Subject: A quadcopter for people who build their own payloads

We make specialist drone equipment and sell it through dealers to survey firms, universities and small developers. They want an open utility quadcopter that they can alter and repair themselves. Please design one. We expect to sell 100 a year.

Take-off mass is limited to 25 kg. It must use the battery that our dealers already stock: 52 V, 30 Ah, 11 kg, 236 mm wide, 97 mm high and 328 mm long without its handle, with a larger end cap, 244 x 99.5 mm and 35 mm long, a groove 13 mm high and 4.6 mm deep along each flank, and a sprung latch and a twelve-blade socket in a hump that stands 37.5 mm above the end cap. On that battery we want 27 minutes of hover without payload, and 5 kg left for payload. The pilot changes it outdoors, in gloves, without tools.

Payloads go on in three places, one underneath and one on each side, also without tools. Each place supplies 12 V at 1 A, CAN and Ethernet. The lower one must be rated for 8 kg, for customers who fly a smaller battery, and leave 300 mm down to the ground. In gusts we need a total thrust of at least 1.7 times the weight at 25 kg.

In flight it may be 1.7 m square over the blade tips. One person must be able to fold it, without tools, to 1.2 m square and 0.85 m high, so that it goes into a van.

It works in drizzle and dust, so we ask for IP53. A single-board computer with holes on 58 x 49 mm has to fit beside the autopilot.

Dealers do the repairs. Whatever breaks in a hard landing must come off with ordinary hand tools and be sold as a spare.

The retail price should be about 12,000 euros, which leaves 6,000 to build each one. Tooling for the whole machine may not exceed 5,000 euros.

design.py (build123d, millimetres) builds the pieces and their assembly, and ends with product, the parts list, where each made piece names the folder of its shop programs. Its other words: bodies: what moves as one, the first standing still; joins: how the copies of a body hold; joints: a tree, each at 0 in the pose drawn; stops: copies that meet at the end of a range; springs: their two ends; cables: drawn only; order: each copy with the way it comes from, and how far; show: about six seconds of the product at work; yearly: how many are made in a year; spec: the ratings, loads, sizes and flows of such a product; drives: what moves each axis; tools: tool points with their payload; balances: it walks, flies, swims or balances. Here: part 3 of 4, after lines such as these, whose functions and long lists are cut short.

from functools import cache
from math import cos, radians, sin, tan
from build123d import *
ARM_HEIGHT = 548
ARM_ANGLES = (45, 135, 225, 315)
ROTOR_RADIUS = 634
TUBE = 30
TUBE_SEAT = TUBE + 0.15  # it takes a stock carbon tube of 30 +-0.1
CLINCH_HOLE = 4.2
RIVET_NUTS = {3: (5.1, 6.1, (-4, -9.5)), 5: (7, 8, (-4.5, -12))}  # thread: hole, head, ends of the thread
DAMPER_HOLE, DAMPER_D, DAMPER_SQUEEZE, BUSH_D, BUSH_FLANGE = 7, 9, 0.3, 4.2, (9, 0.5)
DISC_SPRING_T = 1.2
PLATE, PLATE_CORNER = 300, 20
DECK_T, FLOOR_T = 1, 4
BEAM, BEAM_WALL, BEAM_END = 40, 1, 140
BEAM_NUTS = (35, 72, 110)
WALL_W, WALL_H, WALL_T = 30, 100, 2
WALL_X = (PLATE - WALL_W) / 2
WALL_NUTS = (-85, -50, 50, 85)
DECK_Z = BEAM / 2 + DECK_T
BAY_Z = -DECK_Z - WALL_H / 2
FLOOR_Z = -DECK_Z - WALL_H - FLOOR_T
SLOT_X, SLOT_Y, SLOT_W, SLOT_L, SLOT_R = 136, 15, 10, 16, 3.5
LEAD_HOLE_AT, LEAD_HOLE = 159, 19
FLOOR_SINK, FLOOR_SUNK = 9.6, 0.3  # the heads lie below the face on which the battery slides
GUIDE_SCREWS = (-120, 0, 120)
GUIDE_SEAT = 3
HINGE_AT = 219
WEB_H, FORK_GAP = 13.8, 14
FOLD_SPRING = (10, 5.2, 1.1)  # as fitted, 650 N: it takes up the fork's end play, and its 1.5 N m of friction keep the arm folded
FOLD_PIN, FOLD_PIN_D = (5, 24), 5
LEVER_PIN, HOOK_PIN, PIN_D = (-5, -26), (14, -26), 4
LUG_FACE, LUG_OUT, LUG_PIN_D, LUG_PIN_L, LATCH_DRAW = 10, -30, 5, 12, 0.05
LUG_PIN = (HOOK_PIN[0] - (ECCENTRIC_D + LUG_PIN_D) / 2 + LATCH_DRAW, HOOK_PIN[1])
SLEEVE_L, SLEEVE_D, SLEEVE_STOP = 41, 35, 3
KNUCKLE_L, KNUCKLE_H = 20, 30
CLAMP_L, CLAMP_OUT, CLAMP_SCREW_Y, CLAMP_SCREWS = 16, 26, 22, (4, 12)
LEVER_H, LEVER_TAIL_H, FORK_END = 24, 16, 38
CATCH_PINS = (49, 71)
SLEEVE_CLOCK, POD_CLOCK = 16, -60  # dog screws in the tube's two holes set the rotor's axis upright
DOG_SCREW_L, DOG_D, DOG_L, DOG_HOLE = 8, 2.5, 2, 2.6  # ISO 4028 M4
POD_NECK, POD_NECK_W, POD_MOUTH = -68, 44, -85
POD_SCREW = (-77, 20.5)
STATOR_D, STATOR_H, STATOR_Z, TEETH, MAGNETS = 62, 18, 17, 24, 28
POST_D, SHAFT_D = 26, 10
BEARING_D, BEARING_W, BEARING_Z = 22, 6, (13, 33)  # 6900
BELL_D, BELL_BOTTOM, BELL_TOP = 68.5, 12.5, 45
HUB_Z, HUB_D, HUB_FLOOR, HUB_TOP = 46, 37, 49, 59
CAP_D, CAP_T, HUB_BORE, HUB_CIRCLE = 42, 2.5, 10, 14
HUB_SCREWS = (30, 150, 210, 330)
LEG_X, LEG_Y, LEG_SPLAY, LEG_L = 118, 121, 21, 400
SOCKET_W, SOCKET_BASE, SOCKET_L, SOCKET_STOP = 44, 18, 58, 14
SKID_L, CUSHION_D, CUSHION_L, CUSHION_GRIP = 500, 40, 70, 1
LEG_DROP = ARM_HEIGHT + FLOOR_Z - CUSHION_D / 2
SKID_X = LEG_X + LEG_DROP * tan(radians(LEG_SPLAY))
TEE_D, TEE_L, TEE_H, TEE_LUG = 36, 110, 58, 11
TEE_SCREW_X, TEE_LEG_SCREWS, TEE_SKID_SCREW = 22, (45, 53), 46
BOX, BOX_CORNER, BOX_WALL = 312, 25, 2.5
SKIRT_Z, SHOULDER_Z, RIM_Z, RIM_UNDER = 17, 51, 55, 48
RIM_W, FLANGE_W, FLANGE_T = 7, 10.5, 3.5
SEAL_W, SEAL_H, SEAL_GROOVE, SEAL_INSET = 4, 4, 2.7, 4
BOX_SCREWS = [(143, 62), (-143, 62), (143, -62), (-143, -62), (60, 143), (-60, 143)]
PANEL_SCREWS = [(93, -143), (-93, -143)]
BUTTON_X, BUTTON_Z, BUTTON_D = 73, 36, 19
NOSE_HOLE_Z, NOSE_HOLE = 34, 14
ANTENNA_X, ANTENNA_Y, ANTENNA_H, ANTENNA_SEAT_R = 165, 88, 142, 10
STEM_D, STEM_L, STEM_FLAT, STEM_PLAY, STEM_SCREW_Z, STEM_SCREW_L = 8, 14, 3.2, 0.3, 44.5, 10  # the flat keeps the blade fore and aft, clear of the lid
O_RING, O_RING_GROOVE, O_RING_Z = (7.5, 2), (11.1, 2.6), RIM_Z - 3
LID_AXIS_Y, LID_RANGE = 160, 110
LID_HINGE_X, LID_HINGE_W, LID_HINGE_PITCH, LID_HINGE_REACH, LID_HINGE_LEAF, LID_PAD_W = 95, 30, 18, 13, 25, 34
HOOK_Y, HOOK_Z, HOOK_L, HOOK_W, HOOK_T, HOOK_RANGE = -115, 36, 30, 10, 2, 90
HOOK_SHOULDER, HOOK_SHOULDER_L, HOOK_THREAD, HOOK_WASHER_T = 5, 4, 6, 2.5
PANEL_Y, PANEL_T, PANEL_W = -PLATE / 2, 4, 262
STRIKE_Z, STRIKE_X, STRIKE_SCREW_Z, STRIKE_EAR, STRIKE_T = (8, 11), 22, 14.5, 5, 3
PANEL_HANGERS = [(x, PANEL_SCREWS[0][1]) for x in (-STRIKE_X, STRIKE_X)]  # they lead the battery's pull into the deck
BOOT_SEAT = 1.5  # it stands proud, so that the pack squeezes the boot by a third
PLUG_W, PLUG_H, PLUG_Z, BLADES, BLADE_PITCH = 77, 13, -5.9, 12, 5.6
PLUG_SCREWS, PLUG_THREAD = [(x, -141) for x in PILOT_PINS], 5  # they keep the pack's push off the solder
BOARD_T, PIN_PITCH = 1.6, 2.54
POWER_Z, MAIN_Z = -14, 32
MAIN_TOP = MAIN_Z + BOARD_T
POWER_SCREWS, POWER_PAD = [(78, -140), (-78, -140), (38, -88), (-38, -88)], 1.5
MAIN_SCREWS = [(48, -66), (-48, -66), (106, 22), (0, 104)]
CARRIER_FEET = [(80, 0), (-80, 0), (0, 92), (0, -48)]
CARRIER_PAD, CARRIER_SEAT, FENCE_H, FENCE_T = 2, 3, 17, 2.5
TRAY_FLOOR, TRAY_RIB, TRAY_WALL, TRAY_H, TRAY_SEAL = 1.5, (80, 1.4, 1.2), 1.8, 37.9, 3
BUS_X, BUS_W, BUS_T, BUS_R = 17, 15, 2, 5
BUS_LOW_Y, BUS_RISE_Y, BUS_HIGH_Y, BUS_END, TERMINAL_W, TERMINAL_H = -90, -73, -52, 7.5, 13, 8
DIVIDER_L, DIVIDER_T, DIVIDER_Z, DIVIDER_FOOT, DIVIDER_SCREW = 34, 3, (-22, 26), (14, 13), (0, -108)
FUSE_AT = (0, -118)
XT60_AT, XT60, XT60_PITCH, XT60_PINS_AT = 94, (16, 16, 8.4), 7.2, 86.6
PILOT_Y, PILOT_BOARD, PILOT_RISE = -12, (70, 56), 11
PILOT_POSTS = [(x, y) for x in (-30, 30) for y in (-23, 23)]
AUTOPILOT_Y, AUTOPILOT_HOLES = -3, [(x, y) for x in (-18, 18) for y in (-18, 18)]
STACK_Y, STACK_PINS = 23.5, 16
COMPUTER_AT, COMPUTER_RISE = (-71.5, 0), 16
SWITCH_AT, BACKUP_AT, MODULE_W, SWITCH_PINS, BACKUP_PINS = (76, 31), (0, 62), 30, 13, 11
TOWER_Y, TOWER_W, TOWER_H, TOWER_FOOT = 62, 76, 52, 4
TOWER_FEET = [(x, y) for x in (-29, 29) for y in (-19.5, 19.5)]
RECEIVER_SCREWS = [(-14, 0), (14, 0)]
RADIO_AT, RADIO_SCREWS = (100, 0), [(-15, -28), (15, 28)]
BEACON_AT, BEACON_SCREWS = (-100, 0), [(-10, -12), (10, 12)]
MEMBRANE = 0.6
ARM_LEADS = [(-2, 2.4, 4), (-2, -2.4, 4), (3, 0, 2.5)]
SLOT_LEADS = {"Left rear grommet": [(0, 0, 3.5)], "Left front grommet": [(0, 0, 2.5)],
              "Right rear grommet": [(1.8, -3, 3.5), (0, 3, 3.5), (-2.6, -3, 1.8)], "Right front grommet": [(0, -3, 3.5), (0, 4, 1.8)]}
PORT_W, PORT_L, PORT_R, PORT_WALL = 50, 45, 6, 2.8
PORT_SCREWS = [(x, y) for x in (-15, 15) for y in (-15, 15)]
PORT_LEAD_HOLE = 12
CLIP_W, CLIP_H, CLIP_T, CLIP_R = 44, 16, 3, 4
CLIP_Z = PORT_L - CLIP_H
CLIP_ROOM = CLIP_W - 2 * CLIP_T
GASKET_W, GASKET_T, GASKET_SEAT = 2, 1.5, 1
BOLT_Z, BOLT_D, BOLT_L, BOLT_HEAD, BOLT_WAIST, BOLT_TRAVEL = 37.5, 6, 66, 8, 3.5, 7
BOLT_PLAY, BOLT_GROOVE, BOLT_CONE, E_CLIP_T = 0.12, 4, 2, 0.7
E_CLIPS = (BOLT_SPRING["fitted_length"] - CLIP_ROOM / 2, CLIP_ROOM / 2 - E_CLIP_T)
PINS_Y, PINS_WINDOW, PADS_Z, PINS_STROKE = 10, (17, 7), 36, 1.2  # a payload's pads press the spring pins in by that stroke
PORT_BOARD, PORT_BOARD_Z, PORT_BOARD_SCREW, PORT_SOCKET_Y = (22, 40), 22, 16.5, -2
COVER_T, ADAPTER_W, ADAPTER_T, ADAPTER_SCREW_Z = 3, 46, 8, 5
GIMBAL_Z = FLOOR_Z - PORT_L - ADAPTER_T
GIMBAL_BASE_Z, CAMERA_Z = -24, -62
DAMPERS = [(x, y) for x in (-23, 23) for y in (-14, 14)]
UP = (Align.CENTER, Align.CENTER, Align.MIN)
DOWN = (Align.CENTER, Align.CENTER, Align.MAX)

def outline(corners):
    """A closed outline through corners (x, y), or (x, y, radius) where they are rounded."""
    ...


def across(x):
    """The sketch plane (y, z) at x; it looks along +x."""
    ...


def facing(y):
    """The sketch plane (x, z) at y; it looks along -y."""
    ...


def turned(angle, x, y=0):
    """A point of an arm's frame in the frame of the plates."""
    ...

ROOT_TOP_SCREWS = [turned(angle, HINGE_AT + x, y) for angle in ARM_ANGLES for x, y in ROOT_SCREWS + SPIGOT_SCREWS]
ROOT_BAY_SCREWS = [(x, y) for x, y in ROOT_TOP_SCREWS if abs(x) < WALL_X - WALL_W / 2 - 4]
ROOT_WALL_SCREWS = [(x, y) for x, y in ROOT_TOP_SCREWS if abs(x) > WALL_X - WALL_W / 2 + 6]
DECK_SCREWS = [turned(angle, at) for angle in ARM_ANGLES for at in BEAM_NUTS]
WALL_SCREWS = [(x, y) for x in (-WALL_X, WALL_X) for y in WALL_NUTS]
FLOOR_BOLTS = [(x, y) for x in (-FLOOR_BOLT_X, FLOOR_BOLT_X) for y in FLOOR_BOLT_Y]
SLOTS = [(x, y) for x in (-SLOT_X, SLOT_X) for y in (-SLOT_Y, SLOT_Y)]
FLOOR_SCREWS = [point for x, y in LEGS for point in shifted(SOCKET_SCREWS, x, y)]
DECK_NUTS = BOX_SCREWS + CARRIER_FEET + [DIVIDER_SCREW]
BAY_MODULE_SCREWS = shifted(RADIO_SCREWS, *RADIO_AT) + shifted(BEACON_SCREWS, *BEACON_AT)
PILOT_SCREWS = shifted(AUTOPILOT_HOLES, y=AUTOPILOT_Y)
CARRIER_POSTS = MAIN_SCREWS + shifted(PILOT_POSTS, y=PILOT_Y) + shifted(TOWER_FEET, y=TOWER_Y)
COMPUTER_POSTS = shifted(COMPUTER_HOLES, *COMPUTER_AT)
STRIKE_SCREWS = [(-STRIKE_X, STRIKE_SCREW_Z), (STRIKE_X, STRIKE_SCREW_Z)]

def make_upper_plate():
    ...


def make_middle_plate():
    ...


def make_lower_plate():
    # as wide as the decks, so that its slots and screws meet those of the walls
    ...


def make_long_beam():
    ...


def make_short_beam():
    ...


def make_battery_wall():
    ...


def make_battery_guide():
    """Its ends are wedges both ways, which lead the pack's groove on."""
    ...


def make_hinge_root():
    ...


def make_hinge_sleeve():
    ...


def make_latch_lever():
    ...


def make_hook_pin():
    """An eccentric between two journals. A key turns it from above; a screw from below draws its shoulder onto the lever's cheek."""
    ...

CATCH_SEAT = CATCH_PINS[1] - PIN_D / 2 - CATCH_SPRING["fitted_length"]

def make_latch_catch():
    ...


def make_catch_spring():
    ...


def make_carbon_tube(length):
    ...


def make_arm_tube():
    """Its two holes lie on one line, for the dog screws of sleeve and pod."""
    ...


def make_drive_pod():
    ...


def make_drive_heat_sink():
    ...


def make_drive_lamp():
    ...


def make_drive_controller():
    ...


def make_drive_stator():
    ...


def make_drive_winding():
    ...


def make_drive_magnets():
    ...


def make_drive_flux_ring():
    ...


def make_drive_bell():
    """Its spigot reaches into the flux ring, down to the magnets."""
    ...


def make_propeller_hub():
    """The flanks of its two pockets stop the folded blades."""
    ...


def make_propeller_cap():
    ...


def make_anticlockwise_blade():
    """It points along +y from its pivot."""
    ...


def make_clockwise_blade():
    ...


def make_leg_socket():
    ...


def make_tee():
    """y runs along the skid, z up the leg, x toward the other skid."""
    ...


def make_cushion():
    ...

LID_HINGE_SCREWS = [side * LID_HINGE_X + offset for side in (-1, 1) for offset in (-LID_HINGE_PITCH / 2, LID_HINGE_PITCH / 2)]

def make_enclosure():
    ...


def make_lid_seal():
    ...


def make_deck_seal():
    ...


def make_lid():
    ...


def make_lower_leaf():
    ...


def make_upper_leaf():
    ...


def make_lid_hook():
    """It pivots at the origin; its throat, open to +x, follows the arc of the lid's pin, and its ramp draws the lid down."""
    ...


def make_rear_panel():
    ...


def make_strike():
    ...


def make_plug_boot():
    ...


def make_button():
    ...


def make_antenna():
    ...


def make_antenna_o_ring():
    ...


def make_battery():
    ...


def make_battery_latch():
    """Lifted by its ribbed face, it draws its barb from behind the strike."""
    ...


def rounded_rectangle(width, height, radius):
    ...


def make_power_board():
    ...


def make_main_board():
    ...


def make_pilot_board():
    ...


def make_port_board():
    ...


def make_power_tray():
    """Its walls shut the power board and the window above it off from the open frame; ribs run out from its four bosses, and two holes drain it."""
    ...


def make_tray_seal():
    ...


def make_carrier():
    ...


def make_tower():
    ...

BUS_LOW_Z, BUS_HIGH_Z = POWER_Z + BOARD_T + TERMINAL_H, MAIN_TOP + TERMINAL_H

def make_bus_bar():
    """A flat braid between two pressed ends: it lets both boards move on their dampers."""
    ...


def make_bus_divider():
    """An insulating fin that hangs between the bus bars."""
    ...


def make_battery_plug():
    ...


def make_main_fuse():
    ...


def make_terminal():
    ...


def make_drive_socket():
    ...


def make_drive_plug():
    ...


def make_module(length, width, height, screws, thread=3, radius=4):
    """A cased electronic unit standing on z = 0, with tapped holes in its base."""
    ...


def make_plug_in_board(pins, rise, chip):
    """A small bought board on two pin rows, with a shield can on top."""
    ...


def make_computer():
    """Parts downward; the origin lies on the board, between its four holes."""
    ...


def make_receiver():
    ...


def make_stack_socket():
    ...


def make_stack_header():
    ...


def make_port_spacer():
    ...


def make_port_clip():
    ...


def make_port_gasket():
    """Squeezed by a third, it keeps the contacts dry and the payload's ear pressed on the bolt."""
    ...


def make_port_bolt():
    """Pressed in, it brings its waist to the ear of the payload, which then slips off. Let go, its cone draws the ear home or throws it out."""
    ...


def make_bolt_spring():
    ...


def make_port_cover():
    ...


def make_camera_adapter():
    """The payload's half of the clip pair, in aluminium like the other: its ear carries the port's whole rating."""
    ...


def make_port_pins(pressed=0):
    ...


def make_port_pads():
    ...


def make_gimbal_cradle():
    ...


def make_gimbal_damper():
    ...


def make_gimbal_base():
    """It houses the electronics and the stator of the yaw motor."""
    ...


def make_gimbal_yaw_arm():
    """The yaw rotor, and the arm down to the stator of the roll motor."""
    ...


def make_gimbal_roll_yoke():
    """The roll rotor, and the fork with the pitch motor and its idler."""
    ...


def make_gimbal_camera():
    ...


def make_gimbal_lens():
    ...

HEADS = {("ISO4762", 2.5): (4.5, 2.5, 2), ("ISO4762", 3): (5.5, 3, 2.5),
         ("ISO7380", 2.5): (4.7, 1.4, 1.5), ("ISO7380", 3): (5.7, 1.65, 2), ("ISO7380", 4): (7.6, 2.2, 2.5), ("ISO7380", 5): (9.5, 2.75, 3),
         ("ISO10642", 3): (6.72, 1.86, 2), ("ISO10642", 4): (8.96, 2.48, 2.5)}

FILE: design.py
@cache
def make_screw(standard, size, length):
    head, high, key = HEADS[standard, size]
    shank, tip = size / 2, 0.12 * size
    crown = {"ISO4762": [(shank, 0), (head / 2, 0), (head / 2, 0.9 * high), (0.45 * head, high), (0, high)],
             "ISO7380": [(shank, 0), (head / 2, 0), (head / 2, 0.15 * high), (0.4 * head, 0.6 * high), (0.22 * head, high), (0, high)],
             "ISO10642": [(shank, -high), (head / 2, 0), (0, 0)]}[standard]
    with BuildPart() as screw:
        with BuildSketch(Plane.XZ):
            add(outline([(0, -length), (shank - tip, -length), (shank, tip - length)] + crown))
        revolve(axis=Axis.Z)
        with BuildSketch(Plane.XY.offset(crown[-1][1])):
            RegularPolygon(key / 2, 6, major_radius=False)
        extrude(amount=-0.55 * high, mode=Mode.SUBTRACT)
    return screw.part


def make_shoulder_screw():
    """Its shoulder seats on z = 0."""
    with BuildPart() as screw:
        Cylinder(4 / 2, HOOK_THREAD, align=DOWN)
        Cylinder(HOOK_SHOULDER / 2, HOOK_SHOULDER_L, align=UP)
        with Locations(Pos(Z=HOOK_SHOULDER_L)):
            Cylinder(9 / 2, 3, align=UP)
        ends = screw.edges().filter_by(GeomType.CIRCLE).sort_by(Axis.Z)
        chamfer([ends[0], ends[-1]], 0.4)
        with BuildSketch(screw.faces().sort_by(Axis.Z)[-1]):
            RegularPolygon(2.5 / 2, 6, major_radius=False)
        extrude(amount=-2, mode=Mode.SUBTRACT)
    return screw.part


def make_flanged_screw():
    """ISO 7380-2 M3 x 6."""
    with BuildPart() as screw:
        add(Pos(Z=0.7) * make_screw("ISO7380", 3, 6.7))
        Cylinder(6.9 / 2, 0.7, align=UP)
    return screw.part


def make_dog_screw():
    """The shoulder behind its dog lies on z = 0."""
    length = DOG_SCREW_L - DOG_L
    with BuildPart() as screw:
        Cylinder(4 / 2, length, align=UP)
        chamfer(screw.edges().filter_by(GeomType.CIRCLE), 0.4)
        Cylinder(DOG_D / 2, DOG_L, align=DOWN)
        with BuildSketch(Plane.XY.offset(length)):
            RegularPolygon(2 / 2, 6, major_radius=False)
        extrude(amount=-2.5, mode=Mode.SUBTRACT)
    return screw.part


@cache
def make_sleeve(outer, inner, length):
    """A plain ring or tube from z = 0."""
    with BuildPart() as sleeve:
        with BuildSketch():
            Circle(outer / 2)
            Circle(inner / 2, mode=Mode.SUBTRACT)
        extrude(amount=length)
    return sleeve.part


def make_insert(size, length):
    with BuildPart() as insert:
        Cylinder((size + 1) / 2, length, align=DOWN)
        Hole(size / 2)
    return insert.part


def make_nut(size, flats, height):
    with BuildPart() as nut:
        with BuildSketch():
            RegularPolygon(flats / 2, 6, major_radius=False)
            Circle(size / 2, mode=Mode.SUBTRACT)
        extrude(amount=height)
    return nut.part


def make_lock_nut():
    with BuildPart() as nut:
        add(make_nut(3, 5.5, 2.4))
        add(make_sleeve(5.2, 3, 4))
    return nut.part


def make_clinch_nut():
    with BuildPart() as nut:
        Cylinder(6.3 / 2, 1.5, align=UP)
        Cylinder(CLINCH_HOLE / 2, 0.9, align=DOWN)
        Hole(3 / 2)
    return nut.part


def make_dowel(size, length):
    with BuildPart() as dowel:
        Cylinder(size / 2, length, align=UP)
        chamfer(dowel.edges().filter_by(GeomType.CIRCLE), size / 10)
    return dowel.part


def make_rivet_nut(size, wall=WALL_T):
    """A blind rivet nut with a flush head, as set in a battery wall or a beam."""
    hole, head, (start, end) = RIVET_NUTS[size]
    neck, bore = hole / 2, size / 2
    with BuildPart() as nut:
        with BuildSketch(Plane.XZ):
            add(outline([(bore + 0.5, 0), (head / 2, 0), (neck, neck - head / 2), (neck, -wall), (neck + 0.75, -wall), (neck + 0.75, -wall - 1),
                         (neck - 0.05, -wall - 1.5), (neck - 0.05, end), (bore, end), (bore, start), (bore + 0.5, start + 0.5)]))
        revolve(axis=Axis.Z)
    return nut.part


def make_damper(wall, pad):
    """A soft grommet whose groove takes a wall from z = 0 up; its bush leaves each flange pad thick."""
    flange, bore, rim = pad + DAMPER_SQUEEZE, BUSH_D / 2, DAMPER_D / 2
    with BuildPart() as damper:
        with BuildSketch(Plane.XZ):
            add(outline([(bore, -flange), (rim, -flange, 0.6), (rim, 0), (DAMPER_HOLE / 2, 0), (DAMPER_HOLE / 2, wall), (rim, wall),
                         (rim, wall + flange, 0.6), (bore, wall + flange)]))
        revolve(axis=Axis.Z)
    return damper.part


def make_damper_bush(wall, pad):
    with BuildPart() as bush:
        with Locations(Pos(Z=wall + pad)):
            Cylinder(BUSH_D / 2, wall + 2 * pad, align=DOWN)
            Cylinder(BUSH_FLANGE[0] / 2, BUSH_FLANGE[1], align=UP)
        Hole(3.2 / 2)
    return bush.part


def make_e_clip():
    with BuildPart() as clip:
        with BuildSketch():
            Circle(4.5)
            Circle(BOLT_GROOVE / 2, mode=Mode.SUBTRACT)
            Rectangle(5, 3.4, align=(Align.MIN, Align.CENTER), mode=Mode.SUBTRACT)
        extrude(amount=E_CLIP_T)
    return clip.part


def membrane(shape, z, leads):
    """A skin across a grommet that closes round each lead, and wipes it as it slides."""
    with BuildPart() as skin:
        extrude(Pos(Z=z) * shape, MEMBRANE)
        for x, y, size in leads:
            with Locations((x, y)):
                Hole(size / 2)
    return skin.part


def make_grommet(hole, wall, leads=None):
    """Its groove takes a wall from z = 0 up; an empty list of leads makes it blind."""
    lip, bore = 0.6 * hole, hole / 2 - 2
    with BuildSketch() as opening:
        Circle(bore + 0.5)
    with BuildPart() as grommet:
        with BuildSketch(Plane.XZ):
            add(outline([(bore, -1.5, 0.7), (lip, -1.5, 0.7), (lip, 0), (hole / 2, 0), (hole / 2, wall), (lip, wall), (lip, wall + 1.5, 0.7), (bore, wall + 1.5, 0.7)]))
        revolve(axis=Axis.Z)
        if leads is not None:
            add(membrane(opening.sketch, wall, leads))
    return grommet.part


def make_slot_grommet(wall, leads=()):
    """It lines a cable slot in a wall from z = 0 up."""
    with BuildPart() as grommet:
        for grow, start, height in ((1.5, -1, 1), (0, 0, wall), (1.5, wall, 1)):
            extrude(Pos(Z=start) * rounded_rectangle(SLOT_W + 2 * grow, SLOT_L + 2 * grow, SLOT_R + grow), height)
        extrude(rounded_rectangle(SLOT_W - 1.4, SLOT_L - 1.4, SLOT_R - 0.7), wall + 1, both=True, mode=Mode.SUBTRACT)
        if leads:
            add(membrane(rounded_rectangle(SLOT_W, SLOT_L, SLOT_R), wall, leads))
    return grommet.part


# ---------------------------------------------------------------- places
def seat(point, axis=(0, 0, 1)):
    """A place whose z axis points along axis."""
    return Location(Plane(point, z_dir=axis))


def on(place, points, z=0, flip=False):
    """A place at each point (x, y) of a plane of place; flipped, it looks the other way."""
    return [place * Pos(x, y, z) * Rot(X=180 * flip) for x, y in points]


def each(places, *local):
    return [place * step for place in places for step in local]


FRAME = Pos(Z=ARM_HEIGHT)
ARMS = [FRAME * Rot(Z=angle) for angle in ARM_ANGLES]
HINGES = each(ARMS, Pos(X=HINGE_AT))
DRIVES = each(ARMS, Pos(X=ROTOR_RADIUS))
SIDES = [FRAME * Rot(Z=180), FRAME]
ALONG_X = Location(across(0))
SOCKETS = [side * Pos(LEG_X, y, FLOOR_Z) * Rot(Y=90 - LEG_SPLAY) * Rot(X=90) for side in SIDES for y in (-LEG_Y, LEG_Y)]
SKIDS = each(SIDES, Pos(SKID_X, 0, FLOOR_Z - LEG_DROP))
TEES = each(SKIDS, *[Pos(Y=y) * Rot(Y=-LEG_SPLAY) * Rot(Z=180) for y in (-LEG_Y, LEG_Y)])
PORTS = each(SIDES, Location(across(PLATE / 2)) * Pos(Y=BAY_Z)) + [FRAME * Pos(Z=FLOOR_Z) * Rot(X=180)]
BOLTS = each(PORTS, Pos(Z=BOLT_Z) * ALONG_X)
GUIDES = each(SIDES, Location(Plane((WALL_X - WALL_W / 2, 0, BAY_Z), (0, 1, 0), (-1, 0, 0))))
POWER, MAIN = FRAME * Pos(Z=POWER_Z), FRAME * Pos(Z=MAIN_Z)
PILOT = FRAME * Pos(0, PILOT_Y, MAIN_TOP + PILOT_RISE)
TOWER = FRAME * Pos(0, TOWER_Y, MAIN_TOP)
XT60S = each(ARMS, Pos(XT60_AT, 0, MAIN_TOP))

BUS_SEATS = [FRAME * Pos(x, y, z + BUS_T) for y, z in ((BUS_LOW_Y, BUS_LOW_Z), (BUS_HIGH_Y, BUS_HIGH_Z)) for x in (-BUS_X, BUS_X)]
PANEL_FACE = FRAME * Location(facing(PANEL_Y - PANEL_T))
LID_AXES = [FRAME * Pos(x, LID_AXIS_Y, RIM_Z) for x in (-LID_HINGE_X, LID_HINGE_X)]
HOOK_SEATS = [FRAME * seat((way * BOX / 2, HOOK_Y, HOOK_Z), (way, 0, 0)) for way in (-1, 1)]
ANTENNAS = on(FRAME, [(ANTENNA_X, -ANTENNA_Y), (ANTENNA_X, ANTENNA_Y)])
GIMBAL, SHELF = FRAME * Pos(Z=GIMBAL_Z), FRAME * Pos(Z=FLOOR_Z)


def hinge_seats(way, y):
    return [FRAME * seat((x, y, RIM_Z + way * LID_HINGE_REACH), (0, 1, 0)) for x in LID_HINGE_SCREWS]


def clamp_screws(length):
    return [Pos(length - x, CLAMP_SCREW_Y, WEB_H / 2) for x in CLAMP_SCREWS]


def tee_seats(way):
    return ([seat((TEE_SCREW_X, way * TEE_LUG / 2, z), (0, way, 0)) for z in TEE_LEG_SCREWS]
            + [seat((TEE_SCREW_X, y, way * TEE_LUG / 2), (0, 0, way)) for y in (-TEE_SKID_SCREW, TEE_SKID_SCREW)])


def dog_seat(x):
    return seat((x, TUBE / 2 + 0.2, 0), (0, 1, 0))


def stem_seats(x):
    return [FRAME * seat((x, y, STEM_SCREW_Z), (-1, 0, 0)) for y in (-ANTENNA_Y, ANTENNA_Y)]


PLACES = {
    "Middle plate": [FRAME * Pos(Z=-DECK_Z)],
    "Upper plate": [FRAME * Pos(Z=BEAM / 2)],
    "Lower plate": [SHELF],
    "Long beam": ARMS[:1],
    "Short beam": ARMS[1::2],
    "Battery wall": each(SIDES, Pos(WALL_X, 0, BAY_Z)),
    "Battery guide": GUIDES,
    "Guide screw": each(GUIDES, *[Pos(x, 0, GUIDE_SEAT) for x in GUIDE_SCREWS]),
    "Wall nut": [nut for side, guide, port in zip(SIDES, GUIDES, PORTS)
                 for nut in on(guide, [(x, 0) for x in GUIDE_SCREWS]) + on(port, PORT_SCREWS) + on(side, [(WALL_X, y) for y in WALL_NUTS], -DECK_Z)],
    "Beam nut": each(ARMS[0::2] + ARMS[1::2], *[Rot(X=turn) * Pos(x, 0, BEAM / 2) for turn in (0, 180) for x in BEAM_NUTS]),
    "Upper deck screw": on(FRAME, DECK_SCREWS, DECK_Z),
    "Middle deck screw": on(FRAME, DECK_SCREWS, -DECK_Z, True),
    "Wall screw": on(FRAME, WALL_SCREWS, -BEAM / 2),
    "Floor nut": on(SHELF, FLOOR_BOLTS, FLOOR_T, True),
    "Floor screw": on(SHELF, FLOOR_BOLTS, 0, True),
    "Deck nut": on(FRAME, DECK_NUTS, BEAM / 2, True),
    "Tray nut": on(FRAME, POWER_SCREWS, -DECK_Z, True),
    "Lead grommet": each(ARMS, Pos(LEAD_HOLE_AT, 0, BEAM / 2)),
    **{name: on(FRAME, [slot], BEAM / 2) for name, slot in zip(SLOT_LEADS, SLOTS)},
    "Middle slot grommet": on(FRAME, SLOTS, -DECK_Z - WALL_T),
    "Floor slot grommet": on(SHELF, [(SLOT_X, -SLOT_Y)], FLOOR_T + WALL_T, True),
    "Wall grommet": each(PORTS[:2], Pos(Z=-WALL_T)),
    "Hinge root": HINGES,
    "Root screw": on(FRAME, ROOT_TOP_SCREWS, DECK_Z) + on(FRAME, ROOT_BAY_SCREWS, -DECK_Z, True),
    "Long root screw": on(FRAME, ROOT_WALL_SCREWS, -DECK_Z - WALL_T, True),
    "Hinge sleeve": HINGES,
    "Fold pin": each(HINGES, Pos(*FOLD_PIN, -KNUCKLE_H / 2)),
    "Fold spring": each(HINGES, Pos(*FOLD_PIN, WEB_H / 2)),
    "Lug pin": each(HINGES, Pos(*LUG_PIN, -LUG_PIN_L / 2)),
    "Dog screw": each(HINGES, dog_seat(SLEEVE_CLOCK), dog_seat(ROTOR_RADIUS + POD_CLOCK - HINGE_AT)),
    "Sleeve screw": each(HINGES, *clamp_screws(SLEEVE_L)),
    "Latch lever": HINGES,
    "Lever pin": each(HINGES, Pos(*LEVER_PIN, -LEVER_H / 2)),
    "Hook pin": each(HINGES, Pos(*HOOK_PIN)),
    "Hook pin screw": each(HINGES, Pos(*HOOK_PIN, -LEVER_H / 2) * Rot(X=180)),
    "Latch catch": HINGES,
    "Catch pin": each(HINGES, *[Pos(x, HOOK_PIN[1], -LEVER_TAIL_H / 2) for x in CATCH_PINS]),
    "Catch spring": each(HINGES, Pos(CATCH_SEAT, HOOK_PIN[1]) * ALONG_X),
    "Arm tube": each(HINGES, Pos(X=SLEEVE_STOP) * ALONG_X),
    "Drive pod": DRIVES,
    "Drive heat sink": DRIVES,
    "Drive lamp": DRIVES,
    "Drive controller": DRIVES,
    "Drive stator": each(DRIVES, Pos(Z=STATOR_Z)),
    "Drive winding": each(DRIVES, Pos(Z=STATOR_Z)),
    "Drive magnets": each(DRIVES, Pos(Z=STATOR_Z)),
    "Drive flux ring": each(DRIVES, Pos(Z=BELL_BOTTOM)),
    "Drive bell": DRIVES,
    "Bearing outer ring": each(DRIVES, *[Pos(Z=z) for z in BEARING_Z]),
    "Bearing inner ring": each(DRIVES, *[Pos(Z=z) for z in BEARING_Z]),
    "Shaft ring": each(DRIVES, Pos(Z=BEARING_Z[0] - 1)),
    "Pod screw": each(DRIVES, *[Pos(POD_SCREW[0], way * POD_SCREW[1], 6) for way in (-1, 1)]),
    "Propeller hub": DRIVES,
    "Propeller cap": each(DRIVES, Pos(Z=HUB_TOP)),
    "Anticlockwise blade": each(DRIVES[0::2], Pos(Y=HUB_CIRCLE), Rot(Z=180) * Pos(Y=HUB_CIRCLE)),
    "Clockwise blade": each(DRIVES[1::2], Pos(Y=HUB_CIRCLE), Rot(Z=180) * Pos(Y=HUB_CIRCLE)),
    "Hub screw": each(DRIVES, *[Pos(*turned(angle, HUB_CIRCLE), HUB_TOP + CAP_T) for angle in HUB_SCREWS]),
    "Blade screw": each(DRIVES, *[Pos(0, way * HUB_CIRCLE, HUB_TOP + CAP_T) for way in (1, -1)]),
    "Leg socket": SOCKETS,
    "Socket screw": on(SHELF, FLOOR_SCREWS, FLOOR_T - FLOOR_SUNK),
    "Leg screw": each(SOCKETS, *clamp_screws(SOCKET_L)),
    "Leg tube": each(SOCKETS, Pos(X=SOCKET_STOP) * ALONG_X),
    "Tee": TEES,
    "Tee screw": each(TEES, *tee_seats(1)),
    "Tee nut": each(TEES, *tee_seats(-1)),
    "Skid tube": each(SKIDS, Location(facing(SKID_L / 2))),
    "Cushion": each(SKIDS, *[seat((0, way * (SKID_L / 2 - CUSHION_L), 0), (0, way, 0)) for way in (-1, 1)]),
    "Enclosure": [FRAME],
    "Enclosure screw": on(FRAME, BOX_SCREWS + PANEL_SCREWS + PANEL_HANGERS, DECK_Z + FLANGE_T),
    "Enclosure insert": hinge_seats(-1, BOX / 2),
    "Hook insert": HOOK_SEATS,
    "Nose grommet": [FRAME * Location(facing(BOX / 2)) * Pos(Y=NOSE_HOLE_Z)],
    "Power button": [FRAME * Location(facing(-BOX / 2)) * Pos(BUTTON_X, BUTTON_Z)],
    "Button nut": [FRAME * Location(facing(BOX_WALL - BOX / 2)) * Pos(BUTTON_X, BUTTON_Z) * Rot(X=180)],
    "Antenna": each(ANTENNAS, Pos(Z=RIM_Z)),
    "Antenna O-ring": each(ANTENNAS, Pos(Z=O_RING_Z)),
    "Antenna insert": stem_seats(BOX / 2 - BOX_WALL),
    "Antenna screw": stem_seats(ANTENNA_X - STEM_FLAT - STEM_SCREW_L),
    "Deck seal": [FRAME * Pos(Z=DECK_Z)],
    "Lid seal": [FRAME * Pos(Z=RIM_Z - SEAL_GROOVE)],
    "Lid": [FRAME * Pos(Z=RIM_Z)],
    "Lid insert": hinge_seats(1, BOX / 2),
    "Lid pin": [FRAME * seat((way * (BOX / 2 - 8), HOOK_Y, HOOK_Z + HOOK_L), (way, 0, 0)) for way in (-1, 1)],
    "Lower leaf": LID_AXES,
    "Upper leaf": LID_AXES,
    "Lower leaf screw": hinge_seats(-1, BOX / 2 + 2),
    "Upper leaf screw": hinge_seats(1, BOX / 2 + 2),
    "Lid hook": [FRAME * Location(across(x)) * Pos(HOOK_Y, HOOK_Z) for x in (-BOX / 2 - HOOK_T, BOX / 2)],
    "Friction washer": each(HOOK_SEATS, Pos(Z=HOOK_T)),
    "Hook screw": HOOK_SEATS,
    "Rear panel": [FRAME],
    "Panel insert": on(FRAME, PANEL_SCREWS + PANEL_HANGERS, BEAM / 2) + on(FRAME, PANEL_SCREWS, -BEAM / 2, True) + on(PANEL_FACE, STRIKE_SCREWS),
    "Panel screw": on(FRAME, PANEL_SCREWS, -DECK_Z, True),
    "Strike": [PANEL_FACE],
    "Strike screw": on(PANEL_FACE, STRIKE_SCREWS, STRIKE_T),
    "Plug boot": [PANEL_FACE * Pos(0, PLUG_Z, BOOT_SEAT)],
    "Battery": [FRAME],
    "Battery latch": [FRAME],
    "Power tray": [FRAME * Pos(Z=-BEAM / 2)],
    "Tray seal": [FRAME * Pos(Z=TRAY_H - BEAM / 2)],
    "Power board": [POWER],
    "Power damper": on(POWER, POWER_SCREWS),
    "Power bush": on(POWER, POWER_SCREWS),
    "Power board screw": on(POWER, POWER_SCREWS, BOARD_T + POWER_PAD + BUSH_FLANGE[1]),
    "Battery plug": [FRAME],
    "Plug screw": on(POWER, PLUG_SCREWS, 0, True),
    "Main fuse": on(POWER, [FUSE_AT], BOARD_T),
    "Terminal": on(POWER, [(-BUS_X, BUS_LOW_Y), (BUS_X, BUS_LOW_Y)], BOARD_T) + on(MAIN, [(-BUS_X, BUS_HIGH_Y), (BUS_X, BUS_HIGH_Y)], BOARD_T),
    "Bus bar": on(FRAME, [(-BUS_X, 0), (BUS_X, 0)]),
    "Bus washer": BUS_SEATS,
    "Bus screw": each(BUS_SEATS, Pos(Z=DISC_SPRING_T)),
    "Bus divider": [FRAME * Pos(Z=DECK_Z)],
    "Divider screw": on(FRAME, [DIVIDER_SCREW], DECK_Z + FLANGE_T),
    "Radio": on(FRAME, [RADIO_AT], -BEAM / 2),
    "Beacon": on(FRAME, [BEACON_AT], -BEAM / 2),
    "Module screw": on(FRAME, BAY_MODULE_SCREWS, -DECK_Z, True),
    "Carrier": [FRAME * Pos(Z=DECK_Z + CARRIER_PAD)],
    "Carrier damper": on(FRAME, CARRIER_FEET, DECK_Z + CARRIER_PAD),
    "Carrier bush": on(FRAME, CARRIER_FEET, DECK_Z + CARRIER_PAD),
    "Carrier screw": on(FRAME, CARRIER_FEET, DECK_Z + 2 * CARRIER_PAD + CARRIER_SEAT + BUSH_FLANGE[1]),
    "Carrier insert": on(MAIN, CARRIER_POSTS),
    "Computer insert": on(MAIN, COMPUTER_POSTS),
    "Main board": [MAIN],
    "Main board screw": on(MAIN, MAIN_SCREWS, BOARD_T),
    "Drive socket": XT60S,
    "Drive plug": XT60S,
    "Ethernet switch": [MAIN * Pos(*SWITCH_AT, BOARD_T) * Rot(Z=45)],
    "Backup receiver": on(MAIN, [BACKUP_AT], BOARD_T),
    "Stack socket": [PILOT * Pos(0, STACK_Y, -PILOT_RISE)],
    "Stack header": [PILOT * Pos(Y=STACK_Y)],
    "Pilot spacer": on(PILOT, PILOT_POSTS, -PILOT_RISE),
    "Pilot board": [PILOT],
    "Pilot board screw": on(PILOT, PILOT_POSTS, BOARD_T),
    "Autopilot": [PILOT * Pos(0, AUTOPILOT_Y, BOARD_T)],
    "Autopilot screw": on(PILOT, PILOT_SCREWS, 0, True),
    "Computer spacer": on(MAIN, COMPUTER_POSTS, BOARD_T),
    "Computer": on(MAIN, [COMPUTER_AT], BOARD_T + COMPUTER_RISE),
    "Computer screw": on(MAIN, COMPUTER_POSTS, 2 * BOARD_T + COMPUTER_RISE),
    "Tower": [TOWER],
    "Tower screw": on(TOWER, TOWER_FEET, TOWER_FOOT),
    "Tower insert": on(TOWER, RECEIVER_SCREWS, TOWER_H),
    "RTK receiver": [TOWER * Pos(Z=TOWER_H)],
    "Receiver screw": on(TOWER, RECEIVER_SCREWS, TOWER_H + BOARD_T),
    "Port spacer": PORTS[:2],
    "Bottom port spacer": PORTS[2:],
    "Port insert": each(PORTS, *[Pos(0, way * PORT_BOARD_SCREW, PORT_BOARD_Z) for way in (-1, 1)]),
    "Port board": each(PORTS, Pos(Z=PORT_BOARD_Z + BOARD_T) * Rot(Y=180)),
    "Port board screw": each(PORTS, *[Pos(0, way * PORT_BOARD_SCREW, PORT_BOARD_Z + BOARD_T) for way in (-1, 1)]),
    "Port pins": each(PORTS[:2], Pos(0, PINS_Y, PORT_BOARD_Z + BOARD_T)),
    "Bottom port pins": each(PORTS[2:], Pos(0, PINS_Y, PORT_BOARD_Z + BOARD_T)),
    "Port clip": each(PORTS, Pos(Z=CLIP_Z)),
    "Port gasket": each(PORTS, Pos(Z=PORT_L - GASKET_SEAT)),
    "Port screw": [screw for port in PORTS[:2] for screw in on(port, PORT_SCREWS, CLIP_Z + CLIP_T)],
    "Bottom port screw": on(PORTS[2], PORT_SCREWS, CLIP_Z + CLIP_T),
    "Port bolt": BOLTS,
    "Bolt spring": each(BOLTS, Pos(Z=-CLIP_ROOM / 2)),
    "Bolt clip": each(BOLTS, *[Pos(Z=z) * Rot(Z=-90) for z in E_CLIPS]),
    "Port cover": each(PORTS[:2], Pos(Z=PORT_L)),
    "Camera adapter": [PORTS[2] * Pos(Z=PORT_L)],
    "Port pads": [PORTS[2] * Pos(0, PINS_Y, PORT_L)],
    "Gimbal cradle": [GIMBAL],
    "Cradle screw": [GIMBAL * seat((way * (ADAPTER_W / 2 + 3), 0, ADAPTER_T - ADAPTER_SCREW_Z), (way, 0, 0)) for way in (-1, 1)],
    "Gimbal damper": on(GIMBAL, DAMPERS, -4.5),
    "Gimbal base": [GIMBAL],
    "Gimbal yaw arm": [GIMBAL],
    "Gimbal roll yoke": [GIMBAL],
    "Gimbal camera": [GIMBAL * Pos(Z=CAMERA_Z)],
    "Gimbal lens": [GIMBAL * Pos(Z=CAMERA_Z) * Location(facing(-19))],
}

# name: standard, size, length
SCREWS = {
    "Guide screw": ("ISO7380", 3, 12), "Root screw": ("ISO7380", 3, 6), "Long root screw": ("ISO7380", 3, 8),
    "Sleeve screw": ("ISO4762", 3, 14), "Pod screw": ("ISO4762", 3, 12), "Hub screw": ("ISO10642", 3, 22), "Blade screw": ("ISO10642", 3, 10),
    "Socket screw": ("ISO10642", 4, 10), "Leg screw": ("ISO4762", 3, 14), "Tee screw": ("ISO4762", 3, 16),
    "Enclosure screw": ("ISO7380", 3, 8), "Lower leaf screw": ("ISO7380", 3, 6), "Upper leaf screw": ("ISO7380", 3, 6),
    "Panel screw": ("ISO7380", 3, 6), "Strike screw": ("ISO10642", 3, 8), "Power board screw": ("ISO7380", 3, 12), "Bus screw": ("ISO7380", 5, 10),
    "Divider screw": ("ISO7380", 3, 6), "Module screw": ("ISO7380", 3, 6), "Carrier screw": ("ISO7380", 3, 10), "Main board screw": ("ISO7380", 3, 6),
    "Pilot board screw": ("ISO4762", 3, 20), "Autopilot screw": ("ISO7380", 2.5, 6), "Computer screw": ("ISO4762", 2.5, 25),
    "Tower screw": ("ISO4762", 3, 10), "Receiver screw": ("ISO7380", 2.5, 6), "Port board screw": ("ISO7380", 2.5, 6), "Port screw": ("ISO4762", 3, 40),
    "Bottom port screw": ("ISO4762", 3, 35), "Floor screw": ("ISO7380", 5, 16), "Plug screw": ("ISO7380", 2.5, 6), "Antenna screw": ("ISO7380", 3, STEM_SCREW_L),
    "Cradle screw": ("ISO7380", 3, 8), "Upper deck screw": ("ISO7380", 3, 10), "Middle deck screw": ("ISO7380", 3, 10), "Wall screw": ("ISO7380", 3, 10),
}
# name: size, length
INSERTS = {"Enclosure insert": (3, 4), "Hook insert": (4, 6), "Lid insert": (3, 4), "Panel insert": (3, 4), "Carrier insert": (3, 4),
           "Computer insert": (2.5, 4), "Tower insert": (2.5, 4), "Port insert": (2.5, 4), "Antenna insert": (3, 4)}
DOWELS = {"Fold pin": (FOLD_PIN_D, KNUCKLE_H), "Lever pin": (PIN_D, LEVER_H), "Lug pin": (LUG_PIN_D, LUG_PIN_L), "Catch pin": (PIN_D, LEVER_TAIL_H), "Lid pin": (PIN_D, 10)}


def placed(name, piece):
    return [place * piece for place in PLACES[name]]


def screws(name):
    return placed(name, make_screw(*SCREWS[name]))


def inserts(name):
    return placed(name, make_insert(*INSERTS[name]))


def dowels(name):
    return placed(name, make_dowel(*DOWELS[name]))


def slot_grommets(name):
    return placed(name, make_slot_grommet(DECK_T, SLOT_LEADS[name]))


if __name__ == "__main__":
    assembly = Compound(children=[
        *placed("Middle plate", make_middle_plate()),  # Middle plate
        *placed("Upper plate", make_upper_plate()),  # Upper plate
        *placed("Lower plate", make_lower_plate()),  # Lower plate
        *placed("Long beam", make_long_beam()),  # Long beam
        *placed("Short beam", make_short_beam()),  # Short beam
        *placed("Battery wall", make_battery_wall()),  # Battery wall
        *placed("Battery guide", make_battery_guide()),  # Battery guide
        *screws("Guide screw"),  # Guide screw
        *placed("Wall nut", make_rivet_nut(3)),  # Wall nut
        *placed("Beam nut", make_rivet_nut(3, BEAM_WALL)),  # Beam nut
        *screws("Upper deck screw"),  # Upper deck screw
        *screws("Middle deck screw"),  # Middle deck screw
        *screws("Wall screw"),  # Wall screw
        *placed("Floor nut", make_rivet_nut(5)),  # Floor nut
        *screws("Floor screw"),  # Floor screw
        *placed("Deck nut", make_clinch_nut()),  # Deck nut
        *placed("Tray nut", make_clinch_nut()),  # Tray nut
        *placed("Lead grommet", make_grommet(LEAD_HOLE, DECK_T, ARM_LEADS)),  # Lead grommet
        *slot_grommets("Left rear grommet"),  # Left rear grommet
        *slot_grommets("Left front grommet"),  # Left front grommet
        *slot_grommets("Right rear grommet"),  # Right rear grommet
        *slot_grommets("Right front grommet"),  # Right front grommet
        *placed("Middle slot grommet", make_slot_grommet(DECK_T + WALL_T)),  # Middle slot grommet
        *placed("Floor slot grommet", make_slot_grommet(FLOOR_T + WALL_T)),  # Floor slot grommet
        *placed("Wall grommet", make_grommet(PORT_LEAD_HOLE, WALL_T)),  # Wall grommet
        *placed("Hinge root", make_hinge_root()),  # Hinge root
        *screws("Root screw"),  # Root screw
        *screws("Long root screw"),  # Long root screw
        *placed("Hinge sleeve", make_hinge_sleeve()),  # Hinge sleeve
        *dowels("Fold pin"),  # Fold pin
        *placed("Fold spring", make_sleeve(*FOLD_SPRING)),  # Fold spring
        *dowels("Lug pin"),  # Lug pin
        *placed("Dog screw", make_dog_screw()),  # Dog screw
        *screws("Sleeve screw"),  # Sleeve screw
        *placed("Latch lever", make_latch_lever()),  # Latch lever
        *dowels("Lever pin"),  # Lever pin
        *placed("Hook pin", make_hook_pin()),  # Hook pin
        *placed("Hook pin screw", make_flanged_screw()),  # Hook pin screw
        *placed("Latch catch", make_latch_catch()),  # Latch catch
        *dowels("Catch pin"),  # Catch pin
        *placed("Catch spring", make_catch_spring()),  # Catch spring
        *placed("Arm tube", make_arm_tube()),  # Arm tube
        *placed("Drive pod", make_drive_pod()),  # Drive pod
        *placed("Drive heat sink", make_drive_heat_sink()),  # Drive heat sink
        *placed("Drive lamp", make_drive_lamp()),  # Drive lamp
        *placed("Drive controller", make_drive_controller()),  # Drive controller
        *placed("Drive stator", make_drive_stator()),  # Drive stator
        *placed("Drive winding", make_drive_winding()),  # Drive winding
        *placed("Drive magnets", make_drive_magnets()),  # Drive magnets
        *placed("Drive flux ring", make_drive_flux_ring()),  # Drive flux ring
        *placed("Drive bell", make_drive_bell()),  # Drive bell
        *placed("Bearing outer ring", make_sleeve(BEARING_D, 13.9, BEARING_W)),  # Bearing outer ring
        *placed("Bearing inner ring", make_sleeve(13.8, SHAFT_D, BEARING_W)),  # Bearing inner ring
        *placed("Shaft ring", make_sleeve(13, SHAFT_D - 1, 1)),  # Shaft ring
        *screws("Pod screw"),  # Pod screw
        *placed("Propeller hub", make_propeller_hub()),  # Propeller hub
        *placed("Propeller cap", make_propeller_cap()),  # Propeller cap
        *placed("Anticlockwise blade", make_anticlockwise_blade()),  # Anticlockwise blade
        *placed("Clockwise blade", make_clockwise_blade()),  # Clockwise blade
        *screws("Hub screw"),  # Hub screw
        *screws("Blade screw"),  # Blade screw
        *placed("Leg socket", make_leg_socket()),  # Leg socket
        *screws("Socket screw"),  # Socket screw
        *screws("Leg screw"),  # Leg screw
        *placed("Leg tube", make_carbon_tube(LEG_L)),  # Leg tube
        *placed("Tee", make_tee()),  # Tee
        *screws("Tee screw"),  # Tee screw
        *placed("Tee nut", make_lock_nut()),  # Tee nut
        *placed("Skid tube", make_carbon_tube(SKID_L)),  # Skid tube
        *placed("Cushion", make_cushion()),  # Cushion
        *placed("Enclosure", make_enclosure()),  # Enclosure
        *screws("Enclosure screw"),  # Enclosure screw
        *inserts("Enclosure insert"),  # Enclosure insert
        *inserts("Hook insert"),  # Hook insert
        *placed("Nose grommet", make_grommet(NOSE_HOLE, BOX_WALL, ())),  # Nose grommet
        *placed("Power button", make_button()),  # Power button
        *placed("Button nut", make_nut(BUTTON_D, 22, 3)),  # Button nut
        *placed("Antenna", make_antenna()),  # Antenna
        *placed("Antenna O-ring", make_antenna_o_ring()),  # Antenna O-ring
        *inserts("Antenna insert"),  # Antenna insert
        *screws("Antenna screw"),  # Antenna screw
        *placed("Deck seal", make_deck_seal()),  # Deck seal
        *placed("Lid seal", make_lid_seal()),  # Lid seal
        *placed("Lid", make_lid()),  # Lid
        *inserts("Lid insert"),  # Lid insert
        *dowels("Lid pin"),  # Lid pin
        *placed("Lower leaf", make_lower_leaf()),  # Lower leaf
        *placed("Upper leaf", make_upper_leaf()),  # Upper leaf
        *screws("Lower leaf screw"),  # Lower leaf screw
        *screws("Upper leaf screw"),  # Upper leaf screw
        *placed("Lid hook", make_lid_hook()),  # Lid hook
        *placed("Friction washer", make_sleeve(9, HOOK_SHOULDER, HOOK_WASHER_T)),  # Friction washer
        *placed("Hook screw", make_shoulder_screw()),  # Hook screw
        *placed("Rear panel", make_rear_panel()),  # Rear panel
        *inserts("Panel insert"),  # Panel insert
        *screws("Panel screw"),  # Panel screw
        *placed("Strike", make_strike()),  # Strike
        *screws("Strike screw"),  # Strike screw
        *placed("Plug boot", make_plug_boot()),  # Plug boot
        *placed("Battery", make_battery()),  # Battery
        *placed("Battery latch", make_battery_latch()),  # Battery latch
        *placed("Power tray", make_power_tray()),  # Power tray
        *placed("Power board", make_power_board()),  # Power board
        *placed("Tray seal", make_tray_seal()),  # Tray seal
        *placed("Power damper", make_damper(BOARD_T, POWER_PAD)),  # Power damper
        *placed("Power bush", make_damper_bush(BOARD_T, POWER_PAD)),  # Power bush
        *screws("Plug screw"),  # Plug screw
        *screws("Power board screw"),  # Power board screw
        *placed("Battery plug", make_battery_plug()),  # Battery plug
        *placed("Main fuse", make_main_fuse()),  # Main fuse
        *placed("Terminal", make_terminal()),  # Terminal
        *placed("Bus bar", make_bus_bar()),  # Bus bar
        *placed("Bus washer", make_sleeve(11, 5.3, DISC_SPRING_T)),  # Bus washer
        *screws("Bus screw"),  # Bus screw
        *placed("Bus divider", make_bus_divider()),  # Bus divider
        *screws("Divider screw"),  # Divider screw
        *placed("Radio", make_module(55, 70, 16, RADIO_SCREWS)),  # Radio
        *placed("Beacon", make_module(32, 38, 12, BEACON_SCREWS)),  # Beacon
        *screws("Module screw"),  # Module screw
        *placed("Carrier damper", make_damper(CARRIER_SEAT, CARRIER_PAD)),  # Carrier damper
        *placed("Carrier bush", make_damper_bush(CARRIER_SEAT, CARRIER_PAD)),  # Carrier bush
        *placed("Carrier", make_carrier()),  # Carrier
        *screws("Carrier screw"),  # Carrier screw
        *inserts("Carrier insert"),  # Carrier insert
        *inserts("Computer insert"),  # Computer insert
        *placed("Main board", make_main_board()),  # Main board
        *screws("Main board screw"),  # Main board screw
        *placed("Drive socket", make_drive_socket()),  # Drive socket
        *placed("Drive plug", make_drive_plug()),  # Drive plug
        *placed("Ethernet switch", make_plug_in_board(SWITCH_PINS, 9, (10, 10, 2))),  # Ethernet switch
        *placed("Backup receiver", make_plug_in_board(BACKUP_PINS, 6, (22, 17, 5))),  # Backup receiver
        *placed("Stack socket", make_stack_socket()),  # Stack socket
        *placed("Stack header", make_stack_header()),  # Stack header
        *placed("Pilot spacer", make_sleeve(6, 3.2, PILOT_RISE)),  # Pilot spacer
        *placed("Pilot board", make_pilot_board()),  # Pilot board
        *screws("Pilot board screw"),  # Pilot board screw
        *placed("Autopilot", make_module(44, 44, 14, AUTOPILOT_HOLES, 2.5, 2)),  # Autopilot
        *screws("Autopilot screw"),  # Autopilot screw
        *placed("Computer spacer", make_sleeve(5, 2.7, COMPUTER_RISE)),  # Computer spacer
        *placed("Computer", make_computer()),  # Computer
        *screws("Computer screw"),  # Computer screw
        *placed("Tower", make_tower()),  # Tower
        *screws("Tower screw"),  # Tower screw
        *inserts("Tower insert"),  # Tower insert
        *placed("RTK receiver", make_receiver()),  # RTK receiver
        *screws("Receiver screw"),  # Receiver screw
        *placed("Port spacer", make_port_spacer()),  # Port spacer
        *placed("Bottom port spacer", make_port_spacer()),  # Bottom port spacer
        *inserts("Port insert"),  # Port insert
        *placed("Port board", make_port_board()),  # Port board
        *screws("Port board screw"),  # Port board screw
        *placed("Port pins", make_port_pins()),  # Port pins
        *placed("Bottom port pins", make_port_pins(PINS_STROKE)),  # Bottom port pins
        *placed("Port clip", make_port_clip()),  # Port clip
        *placed("Port gasket", make_port_gasket()),  # Port gasket
        *screws("Port screw"),  # Port screw
        *screws("Bottom port screw"),  # Bottom port screw
        *placed("Port bolt", make_port_bolt()),  # Port bolt
        *placed("Bolt spring", make_bolt_spring()),  # Bolt spring
        *placed("Bolt clip", make_e_clip()),  # Bolt clip
        *placed("Port cover", make_port_cover()),  # Port cover

        *placed("Camera adapter", make_camera_adapter()),  # Camera adapter
        *placed("Port pads", make_port_pads()),  # Port pads
        *placed("Gimbal cradle", make_gimbal_cradle()),  # Gimbal cradle
        *screws("Cradle screw"),  # Cradle screw
        *placed("Gimbal damper", make_gimbal_damper()),  # Gimbal damper
        *placed("Gimbal base", make_gimbal_base()),  # Gimbal base
        *placed("Gimbal yaw arm", make_gimbal_yaw_arm()),  # Gimbal yaw arm
        *placed("Gimbal roll yoke", make_gimbal_roll_yoke()),  # Gimbal roll yoke
        *placed("Gimbal camera", make_gimbal_camera()),  # Gimbal camera
        *placed("Gimbal lens", make_gimbal_lens()),  # Gimbal lens
    ])


# ---------------------------------------------------------------- product
def names(*pieces):
    """All copies of these pieces."""
    return [f"{piece}-{n + 1}" for piece in pieces for n in range(len(PLACES[piece]))]


def share(k, parts, *pieces):
    """The k-th of so many equal shares of the copies of these pieces, counted from 1."""
    return [name for piece in pieces for n, name in enumerate(names(piece)) if n * parts // len(PLACES[piece]) == k - 1]


def point(place, x=0, y=0, z=0):
    return [round(v, 3) for v in (place * Pos(x, y, z)).position]


def way(place, x=0, y=0, z=1):
    return [round(v, 5) for v in ((place * Pos(x, y, z)).position - place.position).normalized()]


def joined(kind, piece, *others):
    """Each copy of piece to the copy of others that it belongs to."""
    hosts = names(*others)
    return [[name, hosts[n * len(hosts) // len(PLACES[piece])], kind] for n, name in enumerate(names(piece))]


def put(copies, direction=(0, 0, 1), travel=60):
    return [{"put": copies, "from": list(direction), "travel": travel}]


def fit(copies, travel=40, sign=1):
    """Steps that bring each copy in along its own z axis."""
    ways = {}
    for name in copies:
        piece, number = name.rsplit("-", 1)
        ways.setdefault(tuple(way(PLACES[piece][int(number) - 1], z=sign)), []).append(name)
    return [step for direction, some in ways.items() for step in put(some, direction, travel)]


def group(name, first, steps, direction=(0, 0, 1), travel=100):
    """Steps that build a group aside, and put it in."""
    return [{"group": name, "steps": [{"put": first}] + steps}] + put(["@" + name], direction, travel)


def made(folder, material, finish, **more):
    return {"folder": folder, "material": material, "finish": finish, **more}


def bought(name, material, finish, grams, **more):
    return {"bought": name, "material": material, "finish": finish, "grams": grams, **more}


def tapped(points, size, start, end):
    pitch = {2.5: 0.45, 3: 0.5, 5: 0.8}[size]
    return [{"male": False, "d": size, "pitch": pitch, "from": [x, y, start], "to": [x, y, end]} for x, y in points]


def thread(male, size, pitch, start, end):
    return [{"male": male, "d": size, "pitch": pitch, "from": [0, 0, start], "to": [0, 0, end]}]


ALUMINIUM, SHEET, STAINLESS, HARD_STAINLESS = "aluminium 6061-T6", "aluminium 5052-H32", "stainless steel 304", "stainless steel 420"
BLUE, BROWN, BLACK, ANODISED, SLATE = "#0a4fe0 plastic", "#4a3526 plastic", "black plastic", "#26262b anodised aluminium", "#45454f anodised aluminium"
DRIVE = "propulsion unit: 6218 outrunner motor 150 rpm/V with 14S 80 A speed controller, for 30 mm tube"
PROPELLER = "folding propeller 24 x 8 inch with hub"
CAMERA = "3-axis gimbal camera 4K, 12 V 5 W, with brushless motors and damped mount"
PACK = "smart lithium battery 14S 30 Ah 52 V in a hard case, with protection board, thermistor, isolated CAN and sprung latch"
LID_HINGE = "stainless torque hinge 30 x 50, 0.7 N m, with 110 degree stop"
SPRING_PINS = "2 x 5 spring pin connector 2.54 mm, 2 A a pin, 2 mm of travel"
FOUR, THREE = (1, 2, 3, 4), (1, 2, 3)
BLADE_NAMES = {k: share((k + 1) // 2, 2, "Anticlockwise blade" if k % 2 else "Clockwise blade") for k in FOUR}
STATOR_PARTS = ("Drive pod", "Drive heat sink", "Drive lamp", "Drive controller", "Drive stator", "Drive winding", "Bearing outer ring")
ROTOR_PARTS = ("Drive bell", "Drive flux ring", "Drive magnets", "Bearing inner ring", "Shaft ring")
GIMBAL_PARTS = ("Gimbal cradle", "Gimbal damper", "Gimbal base", "Gimbal yaw arm", "Gimbal roll yoke", "Gimbal camera", "Gimbal lens")
PLUGS = ("Port cover-1", "Port cover-2", "Camera adapter-1")
PORT_PINS = names("Port pins", "Bottom port pins")
PORT_BODIES = ("left cover", "right cover", "camera mount")

pieces = {
    "Upper plate": made("upper_plate", SHEET, SLATE),
    "Middle plate": made("middle_plate", SHEET, SLATE),
    "Lower plate": made("lower_plate", ALUMINIUM, SLATE),
    "Long beam": made("long_beam", ALUMINIUM, "aluminium"),
    "Short beam": made("short_beam", ALUMINIUM, "aluminium"),
    "Battery wall": made("battery_wall", ALUMINIUM, "aluminium"),
    "Battery guide": made("battery_guide", "PA12", BLUE),
    "Hinge root": made("hinge_root", ALUMINIUM, ANODISED),
    "Hinge sleeve": made("hinge_sleeve", ALUMINIUM, ANODISED),
    "Latch lever": made("latch_lever", ALUMINIUM, ANODISED),
    "Hook pin": made("hook_pin", HARD_STAINLESS, "stainless steel"),
    "Latch catch": made("latch_catch", ALUMINIUM, ANODISED),
    "Catch spring": made("catch_spring", STAINLESS, "stainless steel"),
    "Leg socket": made("leg_socket", ALUMINIUM, ANODISED),
    "Tee": made("tee", "PA12", BLUE),
    "Cushion": made("cushion", "foam", "black rubber"),
    "Enclosure": made("enclosure", "PA12", BLUE),
    "Lid": made("lid", "PA12", BLUE),
    "Lid hook": made("lid_hook", STAINLESS, "stainless steel"),
    "Rear panel": made("rear_panel", "PA12", BLUE),
    "Strike": made("strike", HARD_STAINLESS, "stainless steel"),
    "Plug boot": made("plug_boot", "foam", "black rubber"),
    "Power tray": made("power_tray", "PA12", "white plastic"),
    "Carrier": made("carrier", "PA12", BROWN),
    "Tower": made("tower", "PA12", BLUE),
    "Bus divider": made("bus_divider", "PA12", BLUE),
    "Power board": made("power_board", "FR4", "#6b4c3c plastic"),
    "Main board": made("main_board", "FR4", "#6b4c3c plastic"),
    "Pilot board": made("pilot_board", "FR4", "#2f6b45 plastic"),
    "Port board": made("port_board", "FR4", "#2f6b45 plastic"),
    "Port spacer": made("port_spacer", "PA12", BLUE),
    "Bottom port spacer": made("port_spacer", "PA12", BROWN),
    "Port clip": made("port_clip", ALUMINIUM, ANODISED),
    "Port gasket": made("port_gasket", "foam", "black rubber"),
    "Port bolt": made("port_bolt", HARD_STAINLESS, "stainless steel"),
    "Bolt spring": made("bolt_spring", STAINLESS, "stainless steel"),
    "Port cover": made("port_cover", "PA12", BLUE),
    "Camera adapter": made("camera_adapter", ALUMINIUM, "#4a3526 anodised aluminium"),
    "Arm tube": bought("carbon fibre tube 30 x 28, 360 long, with two 2.6 holes in line", "carbon fibre", "#2b2b30 plastic", 51),
    "Leg tube": bought("carbon fibre tube 30 x 28, 400 long", "carbon fibre", "#1c1c20 plastic", 56),
    "Skid tube": bought("carbon fibre tube 30 x 28, 500 long", "carbon fibre", "#1c1c20 plastic", 71),
    "Drive pod": bought(DRIVE, "aluminium", ANODISED, 125, threads=tapped([POD_SCREW, (POD_SCREW[0], -POD_SCREW[1])], 3, -0.6, -6)
                        + [{"male": False, "d": 4, "pitch": 0.7, "from": [POD_CLOCK, POD_NECK_W / 2, 0], "to": [POD_CLOCK, TUBE_SEAT / 2, 0]}]),
    "Drive heat sink": bought(DRIVE, "aluminium", ANODISED, 62),
    "Drive lamp": bought(DRIVE, "PC", "#55555a plastic", 7),
    "Drive controller": bought(DRIVE, "FR4", "#2f6b45 plastic", 40),
    "Drive stator": bought(DRIVE, "electrical steel M270-35A", "steel", 175),
    "Drive winding": bought(DRIVE, "copper", "copper", 85),
    "Drive magnets": bought(DRIVE, "steel", "nickel", 38),
    "Drive flux ring": bought(DRIVE, "steel", "#26262b paint", 53),
    "Drive bell": bought(DRIVE, "aluminium", ANODISED, 76, threads=tapped([turned(angle, HUB_CIRCLE) for angle in HUB_SCREWS], 3, HUB_Z, HUB_Z - 8)),
    "Bearing outer ring": bought(DRIVE, "steel", "steel", 6),
    "Bearing inner ring": bought(DRIVE, "steel", "steel", 3),
    "Shaft ring": bought(DRIVE, "steel", "blackened steel", 0.5),
    "Propeller hub": bought(PROPELLER, "aluminium", ANODISED, 22, threads=tapped([(0, HUB_CIRCLE), (0, -HUB_CIRCLE)], 3, HUB_TOP, HUB_TOP - 9)),
    "Propeller cap": bought(PROPELLER, "aluminium", ANODISED, 8),
    "Anticlockwise blade": bought(PROPELLER, "PA6-GF30", "#2e2e31 plastic", 38),
    "Clockwise blade": bought(PROPELLER, "PA6-GF30", "#2e2e31 plastic", 38),
    "Battery": bought(PACK, "PC", "#4a4a4d plastic", 10990),
    "Battery latch": bought(PACK, "PC", "#6a6a6e plastic", 10),
    "Battery plug": bought("12-blade battery connector 60 V 250 A (50 A a blade), board mount with screw flanges", "PBT-GF30", BLACK, 40,
                           threads=tapped(PLUG_SCREWS, 2.5, POWER_Z + BOARD_T, POWER_Z + BOARD_T + PLUG_THREAD)),
    "Main fuse": bought("main fuse 225 A 80 V, board mount", "PBT-GF30", "#e0762a plastic", 20),
    "Terminal": bought("M5 solder terminal block 250 A, 13 x 13 with 25 pins", "brass", "tin", 11, threads=tapped([(0, 0)], 5, TERMINAL_H, 0.5)),
    "Bus bar": bought("flexible bus bar 250 A: sleeved copper braid 30 mm2 with pressed ends, M5 holes 80 apart", "copper", "copper", 26),
    "Drive socket": bought("XT60PW-F power socket", "PA6", "#f08a3c plastic", 4),
    "Drive plug": bought("XT60 power plug", "PA6", "#f08a3c plastic", 4),
    "Stack socket": bought("board-to-board connector, socket 2 x 16, 2.54 mm", "PBT-GF30", BLACK, 2.5),
    "Stack header": bought("board-to-board connector, pin header 2 x 16, 2.54 mm", "PBT-GF30", BLACK, 2),
    "Port pins": bought(SPRING_PINS, "PBT-GF30", BLACK, 1.5),
    "Bottom port pins": bought(SPRING_PINS, "PBT-GF30", BLACK, 1.5),
    "Port pads": bought("2 x 5 contact pad connector 2.54 mm", "PBT-GF30", BLACK, 1.5),
    "Autopilot": bought("autopilot module with redundant inertial sensors, 5 V 2.5 W", "aluminium", "#4c5060 paint", 36, threads=tapped(AUTOPILOT_HOLES, 2.5, 0, 7)),
    "Computer": bought("single-board computer 85 x 56, 5 V 7 W", "FR4", "#3f7d55 plastic", 46),
    "Ethernet switch": bought("6-port Ethernet switch module, 5 V 1 W", "FR4", "#3f7d55 plastic", 9),
    "Backup receiver": bought("satellite receiver module, 5 V 0.4 W", "FR4", "#8a8d96 paint", 12),
    "RTK receiver": bought("RTK satellite receiver with patch antenna, 5 V 0.6 W", "FR4", "#c8cad2 paint", 19),
    "Radio": bought("telemetry and video radio 5.8 GHz with Ethernet and serial ports, in a sealed case, 12 V 10 W", "aluminium", ANODISED, 74, threads=tapped(RADIO_SCREWS, 3, 0, 7)),
    "Beacon": bought("remote identification module, 5 V 0.3 W", "ABS", BLACK, 14, threads=tapped(BEACON_SCREWS, 3, 0, 7)),
    "Antenna": bought("blade antenna 5.8 GHz with sealed, keyed 8 mm stem and a lead with MMCX plug", "ABS", "#3c3c44 plastic", 16),
    "Antenna O-ring": bought("O-ring 7.5 x 2, 70 Shore A", "rubber EPDM", "black rubber", 0.1),
    "Power button": bought("latching push button switch 19 mm with changeover contact, IP67, 60 V 1 A", "stainless steel", "stainless steel", 18, threads=thread(True, BUTTON_D, 1, 0, -12)),
    "Button nut": bought("panel nut M19 x 1", "stainless steel", "stainless steel", 3, threads=thread(False, BUTTON_D, 1, 0, 3)),
    "Gimbal cradle": bought(CAMERA, "PC", BLACK, 8),
    "Gimbal damper": bought(CAMERA, "silicone", "black rubber", 0.4),
    "Gimbal base": bought(CAMERA, "PC", "#38383c plastic", 28),
    "Gimbal yaw arm": bought(CAMERA, "aluminium", ANODISED, 15),
    "Gimbal roll yoke": bought(CAMERA, "aluminium", ANODISED, 18),
    "Gimbal camera": bought(CAMERA, "PC", "#38383c plastic", 24),
